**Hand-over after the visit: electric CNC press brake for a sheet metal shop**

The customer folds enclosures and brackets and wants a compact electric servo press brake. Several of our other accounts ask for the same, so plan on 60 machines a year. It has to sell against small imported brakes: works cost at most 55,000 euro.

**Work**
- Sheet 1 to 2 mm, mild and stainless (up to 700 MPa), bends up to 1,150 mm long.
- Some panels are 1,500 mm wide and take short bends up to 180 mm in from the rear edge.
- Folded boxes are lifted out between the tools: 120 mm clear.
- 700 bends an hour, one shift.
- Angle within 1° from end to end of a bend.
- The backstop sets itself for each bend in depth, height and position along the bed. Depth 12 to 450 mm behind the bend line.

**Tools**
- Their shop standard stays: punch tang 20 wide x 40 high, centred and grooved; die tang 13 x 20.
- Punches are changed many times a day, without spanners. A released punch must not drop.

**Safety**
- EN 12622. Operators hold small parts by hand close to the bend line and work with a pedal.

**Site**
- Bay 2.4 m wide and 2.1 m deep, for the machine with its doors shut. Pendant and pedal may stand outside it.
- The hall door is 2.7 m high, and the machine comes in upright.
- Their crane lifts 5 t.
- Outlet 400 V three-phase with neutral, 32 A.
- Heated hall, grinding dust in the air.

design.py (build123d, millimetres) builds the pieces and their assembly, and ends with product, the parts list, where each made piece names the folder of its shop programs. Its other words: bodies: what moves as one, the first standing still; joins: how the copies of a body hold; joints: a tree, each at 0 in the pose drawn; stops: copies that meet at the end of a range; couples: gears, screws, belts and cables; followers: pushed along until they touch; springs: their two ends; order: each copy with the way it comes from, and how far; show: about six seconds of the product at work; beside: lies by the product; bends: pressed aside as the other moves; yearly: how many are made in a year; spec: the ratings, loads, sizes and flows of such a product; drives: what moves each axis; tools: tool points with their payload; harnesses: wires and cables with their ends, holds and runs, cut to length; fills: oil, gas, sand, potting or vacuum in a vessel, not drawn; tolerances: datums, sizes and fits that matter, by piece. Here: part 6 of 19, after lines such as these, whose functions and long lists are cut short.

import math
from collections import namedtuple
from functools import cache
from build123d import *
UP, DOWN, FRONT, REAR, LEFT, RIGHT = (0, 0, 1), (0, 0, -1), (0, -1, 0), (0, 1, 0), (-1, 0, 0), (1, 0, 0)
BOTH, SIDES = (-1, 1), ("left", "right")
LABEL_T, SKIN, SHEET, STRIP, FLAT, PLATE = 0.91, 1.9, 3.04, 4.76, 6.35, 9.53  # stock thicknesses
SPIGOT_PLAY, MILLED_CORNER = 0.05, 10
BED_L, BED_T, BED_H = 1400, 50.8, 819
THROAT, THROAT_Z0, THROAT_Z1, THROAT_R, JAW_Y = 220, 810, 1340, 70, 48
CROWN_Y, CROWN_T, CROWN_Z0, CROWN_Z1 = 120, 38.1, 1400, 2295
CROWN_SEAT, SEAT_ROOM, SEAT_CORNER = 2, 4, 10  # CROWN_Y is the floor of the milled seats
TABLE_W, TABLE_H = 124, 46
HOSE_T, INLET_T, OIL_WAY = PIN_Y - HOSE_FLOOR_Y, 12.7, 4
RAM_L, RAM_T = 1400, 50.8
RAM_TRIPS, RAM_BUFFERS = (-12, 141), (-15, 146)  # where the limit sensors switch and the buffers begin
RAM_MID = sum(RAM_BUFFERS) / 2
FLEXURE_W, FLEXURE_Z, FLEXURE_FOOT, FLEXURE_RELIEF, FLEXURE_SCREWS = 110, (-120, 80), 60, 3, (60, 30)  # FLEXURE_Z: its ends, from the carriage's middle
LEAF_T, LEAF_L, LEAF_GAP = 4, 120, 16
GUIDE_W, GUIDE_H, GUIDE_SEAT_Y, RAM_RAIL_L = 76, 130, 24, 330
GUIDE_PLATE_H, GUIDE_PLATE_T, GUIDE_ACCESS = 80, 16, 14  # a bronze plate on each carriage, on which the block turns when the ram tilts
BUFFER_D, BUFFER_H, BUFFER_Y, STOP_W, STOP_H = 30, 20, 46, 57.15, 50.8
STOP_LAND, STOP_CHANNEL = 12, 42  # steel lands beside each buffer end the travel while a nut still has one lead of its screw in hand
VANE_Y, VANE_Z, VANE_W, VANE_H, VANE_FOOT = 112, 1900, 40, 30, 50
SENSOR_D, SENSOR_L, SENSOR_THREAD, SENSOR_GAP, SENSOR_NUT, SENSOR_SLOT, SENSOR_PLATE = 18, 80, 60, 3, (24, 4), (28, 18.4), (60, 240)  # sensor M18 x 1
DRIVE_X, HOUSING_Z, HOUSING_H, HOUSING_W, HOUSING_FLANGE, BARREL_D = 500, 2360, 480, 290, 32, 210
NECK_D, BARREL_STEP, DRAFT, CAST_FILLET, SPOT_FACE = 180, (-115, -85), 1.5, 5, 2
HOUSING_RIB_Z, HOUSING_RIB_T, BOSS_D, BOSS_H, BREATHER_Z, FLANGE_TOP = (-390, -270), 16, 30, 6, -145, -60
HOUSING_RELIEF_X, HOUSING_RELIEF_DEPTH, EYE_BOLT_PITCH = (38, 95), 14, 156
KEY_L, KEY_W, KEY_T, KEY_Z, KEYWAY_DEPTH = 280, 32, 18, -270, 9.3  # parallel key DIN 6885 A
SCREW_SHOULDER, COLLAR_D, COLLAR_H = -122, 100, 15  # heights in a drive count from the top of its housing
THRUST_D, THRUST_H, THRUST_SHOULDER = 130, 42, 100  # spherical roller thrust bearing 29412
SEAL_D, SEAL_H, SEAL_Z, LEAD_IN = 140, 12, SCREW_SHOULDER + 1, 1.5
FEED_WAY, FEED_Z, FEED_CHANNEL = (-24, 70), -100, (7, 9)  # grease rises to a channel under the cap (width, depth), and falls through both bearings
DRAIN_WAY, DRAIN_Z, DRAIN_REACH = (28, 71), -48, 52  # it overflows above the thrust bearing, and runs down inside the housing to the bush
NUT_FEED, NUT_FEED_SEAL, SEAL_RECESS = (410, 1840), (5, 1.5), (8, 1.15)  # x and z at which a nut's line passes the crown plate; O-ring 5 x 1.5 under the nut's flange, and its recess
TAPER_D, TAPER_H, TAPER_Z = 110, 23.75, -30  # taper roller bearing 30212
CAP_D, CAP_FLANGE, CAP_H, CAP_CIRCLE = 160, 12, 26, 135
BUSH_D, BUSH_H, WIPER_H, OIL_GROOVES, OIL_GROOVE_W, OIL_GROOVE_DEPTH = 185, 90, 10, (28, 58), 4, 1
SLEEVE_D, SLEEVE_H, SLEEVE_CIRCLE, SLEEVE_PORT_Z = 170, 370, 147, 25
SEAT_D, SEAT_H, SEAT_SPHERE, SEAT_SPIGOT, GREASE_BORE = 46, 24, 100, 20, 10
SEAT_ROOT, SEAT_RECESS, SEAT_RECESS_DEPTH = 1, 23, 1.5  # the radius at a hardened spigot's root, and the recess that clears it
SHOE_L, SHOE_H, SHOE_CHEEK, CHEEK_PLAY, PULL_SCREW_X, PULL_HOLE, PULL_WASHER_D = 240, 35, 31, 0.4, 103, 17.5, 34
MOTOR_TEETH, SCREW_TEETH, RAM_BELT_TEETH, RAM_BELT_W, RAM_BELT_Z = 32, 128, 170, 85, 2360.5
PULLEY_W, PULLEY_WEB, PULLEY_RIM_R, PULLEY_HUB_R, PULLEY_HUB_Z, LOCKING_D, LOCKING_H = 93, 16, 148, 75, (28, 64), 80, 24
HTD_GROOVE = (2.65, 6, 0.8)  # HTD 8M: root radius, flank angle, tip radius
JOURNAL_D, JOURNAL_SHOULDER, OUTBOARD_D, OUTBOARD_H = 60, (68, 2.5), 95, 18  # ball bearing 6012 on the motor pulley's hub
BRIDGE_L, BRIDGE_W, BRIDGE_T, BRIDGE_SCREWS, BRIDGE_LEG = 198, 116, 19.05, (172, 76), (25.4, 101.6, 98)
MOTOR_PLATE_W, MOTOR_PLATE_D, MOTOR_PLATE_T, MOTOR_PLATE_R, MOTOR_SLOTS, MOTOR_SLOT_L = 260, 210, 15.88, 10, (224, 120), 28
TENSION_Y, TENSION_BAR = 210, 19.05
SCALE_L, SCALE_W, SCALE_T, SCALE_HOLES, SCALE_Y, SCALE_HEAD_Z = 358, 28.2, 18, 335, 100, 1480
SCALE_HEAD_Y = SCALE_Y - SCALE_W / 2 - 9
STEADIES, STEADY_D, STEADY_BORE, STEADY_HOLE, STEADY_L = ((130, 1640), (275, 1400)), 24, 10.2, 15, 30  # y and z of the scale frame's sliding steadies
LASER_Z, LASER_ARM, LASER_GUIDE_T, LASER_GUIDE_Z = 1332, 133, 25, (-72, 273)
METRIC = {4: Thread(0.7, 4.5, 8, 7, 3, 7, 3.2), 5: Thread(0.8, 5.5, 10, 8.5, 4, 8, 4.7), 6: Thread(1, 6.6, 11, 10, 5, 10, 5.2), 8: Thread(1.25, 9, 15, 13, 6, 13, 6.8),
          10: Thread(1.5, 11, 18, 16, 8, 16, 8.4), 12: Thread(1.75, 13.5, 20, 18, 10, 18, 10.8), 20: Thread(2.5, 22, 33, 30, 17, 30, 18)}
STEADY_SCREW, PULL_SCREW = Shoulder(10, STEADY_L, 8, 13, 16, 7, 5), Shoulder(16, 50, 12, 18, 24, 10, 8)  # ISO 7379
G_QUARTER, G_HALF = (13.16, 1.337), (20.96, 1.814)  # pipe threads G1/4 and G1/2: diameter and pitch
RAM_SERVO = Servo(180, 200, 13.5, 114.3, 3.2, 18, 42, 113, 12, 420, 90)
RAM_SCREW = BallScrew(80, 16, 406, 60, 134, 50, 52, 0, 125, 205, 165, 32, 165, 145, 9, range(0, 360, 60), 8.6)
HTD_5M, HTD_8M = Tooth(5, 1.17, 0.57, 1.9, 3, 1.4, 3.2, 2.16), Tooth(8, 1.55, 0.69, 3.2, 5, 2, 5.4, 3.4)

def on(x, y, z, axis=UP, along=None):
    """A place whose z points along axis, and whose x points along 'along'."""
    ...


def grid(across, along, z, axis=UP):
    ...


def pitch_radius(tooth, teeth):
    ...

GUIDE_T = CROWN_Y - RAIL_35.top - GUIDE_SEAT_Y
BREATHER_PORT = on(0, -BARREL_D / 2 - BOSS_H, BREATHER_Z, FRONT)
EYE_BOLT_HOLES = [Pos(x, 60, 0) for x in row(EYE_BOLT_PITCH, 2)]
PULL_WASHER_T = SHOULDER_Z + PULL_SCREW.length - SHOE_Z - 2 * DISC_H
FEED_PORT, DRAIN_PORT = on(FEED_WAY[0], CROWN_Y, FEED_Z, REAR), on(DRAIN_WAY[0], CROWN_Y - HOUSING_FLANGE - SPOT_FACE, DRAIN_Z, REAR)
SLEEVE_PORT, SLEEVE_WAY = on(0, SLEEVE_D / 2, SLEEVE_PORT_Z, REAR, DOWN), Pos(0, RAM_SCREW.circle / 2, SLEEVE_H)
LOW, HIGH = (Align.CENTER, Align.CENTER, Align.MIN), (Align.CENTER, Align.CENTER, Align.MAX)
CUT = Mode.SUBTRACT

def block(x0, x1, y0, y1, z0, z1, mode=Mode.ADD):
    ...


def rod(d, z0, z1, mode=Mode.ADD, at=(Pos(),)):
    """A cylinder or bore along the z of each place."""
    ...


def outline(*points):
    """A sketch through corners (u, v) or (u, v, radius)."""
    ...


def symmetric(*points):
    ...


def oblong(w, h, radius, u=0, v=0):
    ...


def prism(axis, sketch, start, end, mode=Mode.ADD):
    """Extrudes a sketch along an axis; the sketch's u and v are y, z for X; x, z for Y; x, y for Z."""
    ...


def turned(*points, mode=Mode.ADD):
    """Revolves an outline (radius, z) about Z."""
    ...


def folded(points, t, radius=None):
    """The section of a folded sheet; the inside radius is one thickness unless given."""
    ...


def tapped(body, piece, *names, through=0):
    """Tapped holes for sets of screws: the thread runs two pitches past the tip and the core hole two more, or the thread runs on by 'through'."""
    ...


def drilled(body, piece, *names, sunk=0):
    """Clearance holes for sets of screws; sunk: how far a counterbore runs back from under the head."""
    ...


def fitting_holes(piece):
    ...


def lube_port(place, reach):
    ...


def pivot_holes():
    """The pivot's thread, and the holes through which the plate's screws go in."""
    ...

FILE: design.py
FLEXURE_SLOT = [(FLEXURE_Z[0] + FLEXURE_FOOT + x, s * (FLEXURE_W / 2 - LEAF_T - y), LEAF_GAP / 2 - 1)
                for s in (1, -1) for x, y in ((0, 0), (LEAF_L, 0), (LEAF_L, LEAF_GAP), (LEAF_GAP, LEAF_GAP))[::s]]
FLEXURE_RECESS = [(x, s * (FLEXURE_W / 2 - LEAF_T - 1), LEAF_GAP / 2 - 1) for s in (1, -1) for x in (FLEXURE_Z[0] + FLEXURE_FOOT + 1, GUIDE_PLATE_H / 2 + SEAT_ROOM)[::s]]


def make_flexure_block():
    """Its tongue turns on an upper carriage's plate, and its foot is screwed to the ram. The two leaves between them hold the ram upright, and give along the bed when it tilts."""
    with BuildPart() as flexure:
        block(*FLEXURE_Z, -FLEXURE_W / 2, FLEXURE_W / 2, 0, GUIDE_T)
        block(FLEXURE_Z[0] + FLEXURE_FOOT - 2, FLEXURE_Z[1], -FLEXURE_W / 2, FLEXURE_W / 2, GUIDE_T - FLEXURE_RELIEF, GUIDE_T, CUT)
        prism("Z", outline(*FLEXURE_SLOT), 0, GUIDE_T, CUT)
        prism("Z", outline(*FLEXURE_RECESS), 0, GUIDE_PLATE_T, CUT)
        pivot_holes()
        tapped(flexure, "Flexure block", "Ram screw")
    return flexure.part


def make_ram_stop():
    with BuildPart() as stop:
        prism("X", symmetric((STOP_W / 2, STOP_LAND - STOP_H), (STOP_W / 2, STOP_LAND), (STOP_CHANNEL / 2, STOP_LAND), (STOP_CHANNEL / 2, 0)), -16, CROWN_Y - BUFFER_Y)
        rod(8, -23, 0, CUT)  # M8, for the buffer
        rod(6.8, -26, 0, CUT)
        drilled(stop, "Ram stop", "Ram stop screw", sunk=30)
    return stop.part


def make_limit_vane():
    web, reach = -VANE_W / 2, VANE_Y - RAM_T / 2 - SHEET
    with BuildPart() as vane:
        prism("Z", folded([(web - VANE_FOOT, 0), (web, 0), (web, reach), (VANE_W / 2, reach)], SHEET), -VANE_H / 2, VANE_H / 2)
        drilled(vane, "Limit vane", "Vane screw")
    return vane.part


def make_sensor_plate():
    with BuildPart() as plate:
        prism("Z", oblong(*SENSOR_PLATE, 5), 0, SHEET)
        with BuildSketch():  # the trip points are set in slots
            with GridLocations(1, RAM_TRIPS[1] - RAM_TRIPS[0] + VANE_H, 1, 2):
                SlotOverall(*SENSOR_SLOT, rotation=90)
        extrude(amount=SHEET, mode=CUT)
        drilled(plate, "Sensor plate", "Sensor plate screw")
    return plate.part


def barrel_section(d, flange):
    """Half a circle whose flanks run on, with draft, to the flange."""
    lean = math.radians(DRAFT)
    x, y = d / 2 * math.cos(lean), -d / 2 * math.sin(lean)
    foot = x + (flange - y) * math.tan(lean)
    with BuildSketch() as sketch:
        with BuildLine():
            ThreePointArc((-x, y), (0, -d / 2), (x, y))
            Polyline((x, y), (foot, flange), (-foot, flange), (-x, y))
        make_face()
    return sketch.sketch


def housing_casting(stock=0):
    """The outside of the drive housing, parted at the front of its flange; stock lies on the faces that are machined, twice on the ends."""
    flange, back, low, high, lean = CROWN_Y - HOUSING_FLANGE - SPOT_FACE, CROWN_Y + stock, -HOUSING_H - 2 * stock, 2 * stock, math.tan(math.radians(DRAFT))
    barrel, neck, rib_root = barrel_section(BARREL_D, flange), barrel_section(NECK_D, flange), HOUSING_RIB_T / 2 + flange * lean
    (inner, outer), floor, flare = HOUSING_RELIEF_X, CROWN_Y - HOUSING_RELIEF_DEPTH, (HOUSING_RELIEF_DEPTH + stock) / 5
    with BuildPart() as ribs:
        for z in HOUSING_RIB_Z:
            prism("X", outline((0, z - HOUSING_RIB_T / 2), (flange, z - rib_root), (flange, z + rib_root), (0, z + HOUSING_RIB_T / 2)), -HOUSING_W / 2, HOUSING_W / 2)
        prism("Z", symmetric((NECK_D / 2 - 5, 0), (HOUSING_W / 2 - 10, flange)), low, high, Mode.INTERSECT)
        fillet(ribs.edges().filter_by_position(Axis.Y, 1, flange - 1), CAST_FILLET)
    with BuildPart() as above_flange:  # the neck alone rises into the pulley
        prism("X", outline((flange, FLANGE_TOP), (flange + 60, FLANGE_TOP - 60 * lean), (flange + 60, high), (flange - 60, high), (flange - 60, FLANGE_TOP - 60 * lean)), -HOUSING_W, HOUSING_W)
        prism("Z", neck, low, high, CUT)
    with BuildPart() as casting:
        prism("Z", barrel, low, BARREL_STEP[0])
        loft([Pos(0, 0, z) * sketch for z, sketch in zip(BARREL_STEP, (barrel, neck))], ruled=True)
        prism("Z", neck, BARREL_STEP[1], high)
        prism("Z", symmetric((HOUSING_W / 2, flange), (HOUSING_W / 2 - (back - flange) * lean, back), (outer + flare, back), (outer, floor, CAST_FILLET), (inner, floor, CAST_FILLET),
                             (inner - flare, back)), low, high)  # it bears on three pads
        add(ribs.part)
        fillet(casting.edges().filter_by(lambda e: e.is_interior and 0 < e.bounding_box().min.Y < floor - 1), CAST_FILLET)
        add(above_flange.part, mode=CUT)
        with Locations(BREATHER_PORT * Pos(0, 0, -2 * BOSS_H)):
            Cone(BOSS_D / 2 + BOSS_H / 2, BOSS_D / 2 - stock / 4, 2 * BOSS_H + stock, align=LOW)
    return casting.part


THRUST_SEAT = SCREW_SHOULDER + COLLAR_H + THRUST_H
HOUSING_BORES = ((BUSH_D, WIPER_H + BUSH_H - HOUSING_H), (SLEEVE_D + 4, SCREW_SHOULDER - 2), (SEAL_D, SEAL_Z + SEAL_H), (THRUST_D, THRUST_SEAT), (THRUST_SHOULDER, 0))  # from below: diameter, upper end
HOUSING_LEAD_INS = [(d, mouth) for (_, mouth), (d, _) in zip(HOUSING_BORES[1:3], HOUSING_BORES[2:])]  # of seal and thrust bearing
CHANNEL_CORNERS = [(*tuple(Vector(r, s * FEED_CHANNEL[0] / 2).rotate(Axis.Z, math.degrees(math.atan2(*FEED_WAY[::-1]))))[:2], FEED_CHANNEL[0] / 2 - 0.2)  # from the feed's way into the bore
                   for s in (-1, 1) for r in (math.hypot(*FEED_WAY) + 3, TAPER_D / 2 - 8)[::s]]


def make_drive_housing():
    with BuildPart() as housing:
        add(housing_casting())
        block(-HOUSING_W / 2, HOUSING_W / 2, CROWN_Y - KEYWAY_DEPTH, CROWN_Y, KEY_Z - KEY_W / 2, KEY_Z + KEY_W / 2, CUT)
        for d, top in HOUSING_BORES:
            rod(d, -HOUSING_H, top, CUT)
        rod(TAPER_D, TAPER_Z, 0, CUT)
        for d, z in HOUSING_LEAD_INS:
            turned((0, z), (d / 2 + LEAD_IN, z), (d / 2, z + LEAD_IN), (0, z + LEAD_IN), mode=CUT)
        lube_port(FEED_PORT, CROWN_Y - FEED_WAY[1] + 3)
        rod(OIL_WAY, FEED_Z, 0, CUT, [Pos(*FEED_WAY)])
        prism("Z", outline(*CHANNEL_CORNERS), -FEED_CHANNEL[1], 0, CUT)
        lube_port(DRAIN_PORT, DRAIN_REACH)
        rod(OIL_WAY, HOUSING_BORES[1][1], 0, CUT, [Pos(*DRAIN_WAY)])  # the cap covers its top
        drilled(housing, "Drive housing", "Housing screw", sunk=SPOT_FACE + CAST_FILLET)
        tapped(housing, "Drive housing", "Bearing cap screw")
        for places, d, depth, core, reach in ((EYE_BOLT_HOLES, 12, 22, 10.2, 26), ([BREATHER_PORT], G_HALF[0], 15, 19, 40)):
            rod(d, -depth, 0, CUT, places)
            rod(core, -reach, 0, CUT, places)
    return housing.part


def make_guide_bush():
    bore, out = SLEEVE_D / 2, BUSH_D / 2 - 0.04  # it slips into its seat and is bonded, so that the bore keeps its size
    with BuildPart() as bush:
        turned((bore + 1, 0), (out, 0), (out, BUSH_H - 2), (out - 0.6, BUSH_H), (bore + 2, BUSH_H), (bore, BUSH_H - 2), (bore, 2))
        for z in OIL_GROOVES:  # they keep the grease that runs down from the thrust bearing
            rod(SLEEVE_D + 2 * OIL_GROOVE_DEPTH, z, z + OIL_GROOVE_W, CUT)
    return bush.part


def make_thrust_sleeve():
    bore, out = RAM_SCREW.nut_d / 2 + 0.02, SLEEVE_D / 2 - 0.05
    with BuildPart() as sleeve:
        turned((bore, 0), (out, 0), (out, SLEEVE_H - 2), (out - 1, SLEEVE_H), (bore + 1, SLEEVE_H), (bore, SLEEVE_H - 1))
        tapped(sleeve, "Thrust sleeve", "Ram nut screw", "Shoe screw")
        rod(6, 0, out, CUT, [on(0, 0, SLEEVE_PORT_Z, RIGHT)])  # vents the room under the screw, from which spent grease is drawn off
        lube_port(SLEEVE_PORT, (SLEEVE_D - RAM_SCREW.circle) / 2 + 3)
        rod(OIL_WAY, SLEEVE_PORT_Z - SLEEVE_H, 0, CUT, [SLEEVE_WAY])
        rod(SEAL_RECESS[0], -SEAL_RECESS[1], 0, CUT, [SLEEVE_WAY])
    return sleeve.part


def make_thrust_shoe():
    """Its cheeks straddle the ram and keep the nut from turning."""
    inner, low = GUIDE_SEAT_Y + CHEEK_PLAY, -SHOE_H - SHOE_CHEEK
    with BuildPart() as shoe:
        prism("Z", symmetric((55, -SLEEVE_D / 2), (SHOE_L / 2, -45), (SHOE_L / 2, 45), (55, SLEEVE_D / 2)), -SHOE_H, 0)
        for s in BOTH:
            prism("X", outline((s * inner, -SHOE_H), (s * inner, low + LEAD_IN), (s * (inner + LEAD_IN), low), (s * 45, low), (s * 45, -SHOE_H)), -SHOE_L / 2, SHOE_L / 2)
        rod(SEAT_SPIGOT, -SHOE_H, 12 - SHOE_H, CUT)
        rod(SEAT_RECESS, -SHOE_H, SEAT_RECESS_DEPTH - SHOE_H, CUT)
        rod(PULL_HOLE, -SHOE_H, 0, CUT, grid(2 * PULL_SCREW_X, 0, 0))
        drilled(shoe, "Thrust shoe", "Shoe screw")
    return shoe.part


def make_pull_washer():
    """The hard seat of a pair of disc springs; its ground thickness gives them their preload."""
    with BuildPart() as washer:
        Cylinder(PULL_WASHER_D / 2, PULL_WASHER_T, align=LOW)
        Hole(PULL_SCREW.d / 2 + 0.1)
    return washer.part


def seat_blank(way):
    """A disc with a spigot, which is pressed in on the pad and has play on the seat; way: the side on which the disc lies."""
    spigot = SEAT_SPIGOT / 2 + 0.015
    turned((0, -10 * way), (spigot - 0.5, -10 * way), (spigot, -9 * way), (spigot, 0, SEAT_ROOT), (SEAT_D / 2, 0), (SEAT_D / 2, SEAT_H * way), (0, SEAT_H * way))


def make_spherical_seat():
    with BuildPart() as seat:
        seat_blank(1)
        with Locations((0, 0, SEAT_H / 2 - 2 + SEAT_SPHERE)):
            Sphere(SEAT_SPHERE, mode=CUT)
        Hole(GREASE_BORE / 2)
    return seat.part


def make_spherical_pad():
    with BuildPart() as pad:
        seat_blank(-1)
        with Locations((0, 0, SEAT_SPHERE - SEAT_H / 2 - 2)):
            Sphere(SEAT_SPHERE, mode=Mode.INTERSECT)
    return pad.part


def make_thrust_collar():
    bore, out = RAM_SCREW.journal / 2 + 0.01, COLLAR_D / 2
    with BuildPart() as collar:
        turned((bore + 1, 0), (out, 0), (out, COLLAR_H - 3), (out - LEAD_IN, COLLAR_H), (bore, COLLAR_H), (bore, 1))  # the taper leads the seal's lip on
    return collar.part


def make_bearing_cap():
    spigot = TAPER_D / 2 - 0.03
    with BuildPart() as cap:  # takes a shaft seal 50 x 72 x 8
        turned((48, -5), (spigot - 0.5, -5), (spigot, -4), (spigot, 0), (CAP_D / 2, 0), (CAP_D / 2, CAP_FLANGE), (55, CAP_FLANGE), (55, CAP_H), (36, CAP_H), (36, CAP_H - 8),
               (32, CAP_H - 8), (32, 14), (48, 14))
        drilled(cap, "Bearing cap", "Bearing cap screw")
    return cap.part


PULLEY_DISHES = [[(0, -PULLEY_W / 2), (PULLEY_RIM_R, -PULLEY_W / 2), (PULLEY_RIM_R, PULLEY_W / 2 - PULLEY_WEB, 6), (PULLEY_HUB_R, PULLEY_W / 2 - PULLEY_WEB), (PULLEY_HUB_R - 5, PULLEY_HUB_Z[0]), (0, PULLEY_HUB_Z[0])],
                 [(PULLEY_HUB_R, PULLEY_HUB_Z[1]), (PULLEY_HUB_R, PULLEY_W / 2, 6), (PULLEY_RIM_R + 20, PULLEY_W / 2), (PULLEY_RIM_R + 20, PULLEY_HUB_Z[1])]]


def pulley_groove():
    """One pitch of the screw pulley's HTD 8M outline, on +x: a round root, flanks that open a little, rounded edges, and the land of the next tooth."""
    tip, (root, flank, crest) = pitch_radius(HTD_8M, SCREW_TEETH) - HTD_8M.land, HTD_GROOVE
    along, across = (way.rotate(Axis.Z, flank) for way in (Vector(RIGHT), Vector(REAR)))
    foot = Vector(tip - HTD_8M.depth + root, 0) + across * root
    middle = across * (foot.dot(across) + crest)
    middle += along * math.sqrt((tip - crest) ** 2 - middle.length ** 2)
    mouth, land, other = middle - across * crest, middle.normalized() * tip, lambda p: Vector(p.X, -p.Y)
    with BuildLine() as line:
        RadiusArc(other(land), other(mouth), -crest)
        Line(other(mouth), other(foot))
        ThreePointArc(other(foot), (tip - HTD_8M.depth, 0), foot)
        Line(foot, mouth)
        RadiusArc(mouth, land, -crest)
        RadiusArc(land, other(land).rotate(Axis.Z, 360 / SCREW_TEETH), -tip)
    return line.wire()


def make_screw_pulley():
    """A light bell over the housing's neck: the belt pulls in line with the taper bearing."""
    half, top, groove = PULLEY_W / 2, PULLEY_HUB_Z[1], pulley_groove().edges()
    teeth = Wire([Rot(0, 0, 360 * k / SCREW_TEETH) * edge for k in range(SCREW_TEETH) for edge in groove])
    with BuildPart() as pulley:
        rod(2 * PULLEY_RIM_R + 10, -half, top)
        for dish in PULLEY_DISHES:
            turned(*dish, mode=CUT)
        rod(RAM_SCREW.end, -half, top, CUT)
        rod(LOCKING_D, top - LOCKING_H, top, CUT)  # locking ring 50 x 80
        with PolarLocations((PULLEY_RIM_R + PULLEY_HUB_R) / 2, 6):
            Hole(20)
        extrude(Pos(0, 0, -half) * Face(teeth, [Wire.make_circle(PULLEY_RIM_R + 5)]), amount=PULLEY_W, dir=UP, clean=False)
    return pulley.part


def make_bearing_bridge():
    """Carries the bearing above the motor pulley, which takes half of the belt's pull off the motor."""
    with BuildPart() as bridge:
        prism("Z", oblong(BRIDGE_L, BRIDGE_W, 6), 0, BRIDGE_T)
        rod(OUTBOARD_D, 0, BRIDGE_T, CUT)  # bearing 6012, free to slide
        drilled(bridge, "Bearing bridge", "Bridge screw", sunk=10)
    return bridge.part


def make_bridge_leg():
    with BuildPart() as leg:
        Box(*BRIDGE_LEG, align=LOW)
        drilled(leg, "Bridge leg", "Bridge screw")
    return leg.part


def make_motor_plate():
    with BuildPart() as plate:
        prism("Z", oblong(MOTOR_PLATE_W, MOTOR_PLATE_D, MOTOR_PLATE_R), 0, MOTOR_PLATE_T)
        rod(RAM_SERVO.spigot + SPIGOT_PLAY, 0, MOTOR_PLATE_T, CUT)  # servo 180 flange
        with BuildSketch():
            with GridLocations(*MOTOR_SLOTS, 2, 2):
                SlotOverall(MOTOR_SLOT_L, METRIC[12].clear, rotation=90)
        extrude(amount=MOTOR_PLATE_T, mode=CUT)
        tapped(plate, "Motor plate", "Ram motor screw", "Bridge screw", through=5)
    return plate.part


def make_tension_block():
    with BuildPart() as bar:
        Box(76, TENSION_BAR, TENSION_BAR, align=LOW)
        drilled(bar, "Tension block", "Tension block screw")
        tapped(bar, "Tension block", "Tension screw", through=5)
    return bar.part


# ================================================================ scales and laser guard
def make_scale_frame():
    """Stands on the table's end and goes round the throat, so that the scale doesn't feel the frame spread. Two sprung steadies hold it sideways, and let it slide in its plane."""
    back, arm, top, front = THROAT + 10, THROAT_Z1 + 10 - BED_H, SCALE_HEAD_Z + RAM_MID + SCALE_L / 2 + 10 - BED_H, SCALE_Y - 13
    with BuildPart() as frame:
        prism("X", outline((10, 2), (120, 2), (180, -50), (back + 90, -50, 40), (back + 90, arm + 100, 40), (180, arm + 100, 20), (140, top), (front, top), (front, arm),
                           (back, arm, THROAT_R), (back, TABLE_H + 10, THROAT_R), (10, TABLE_H + 10)), -FLAT / 2, FLAT / 2)
        drilled(frame, "Scale frame", "Scale frame screw")
        fitting_holes("Scale frame")
        tapped(frame, "Scale frame", "Scale body screw", through=5)
    return frame.part


def make_steady_ring(h):
    with BuildPart() as ring:
        Cylinder(STEADY_D / 2, h, align=LOW)
        Hole(STEADY_BORE / 2)
    return ring.part


def make_scale_head_plate():
    with BuildPart() as plate:
        block(-FLAT / 2, FLAT / 2, 0, SCALE_HEAD_Y + 7, -28, 28)
        drilled(plate, "Scale head plate", "Head plate screw")
        tapped(plate, "Scale head plate", "Scale head screw", through=5)
    return plate.part


def make_laser_arm():
    with BuildPart() as arm:
        block(0, LASER_ARM, -19.05, 19.05, -38.1, 38.1)
        drilled(arm, "Laser arm", "Laser arm screw")
        tapped(arm, "Laser arm", "Tie mount screw")
    return arm.part
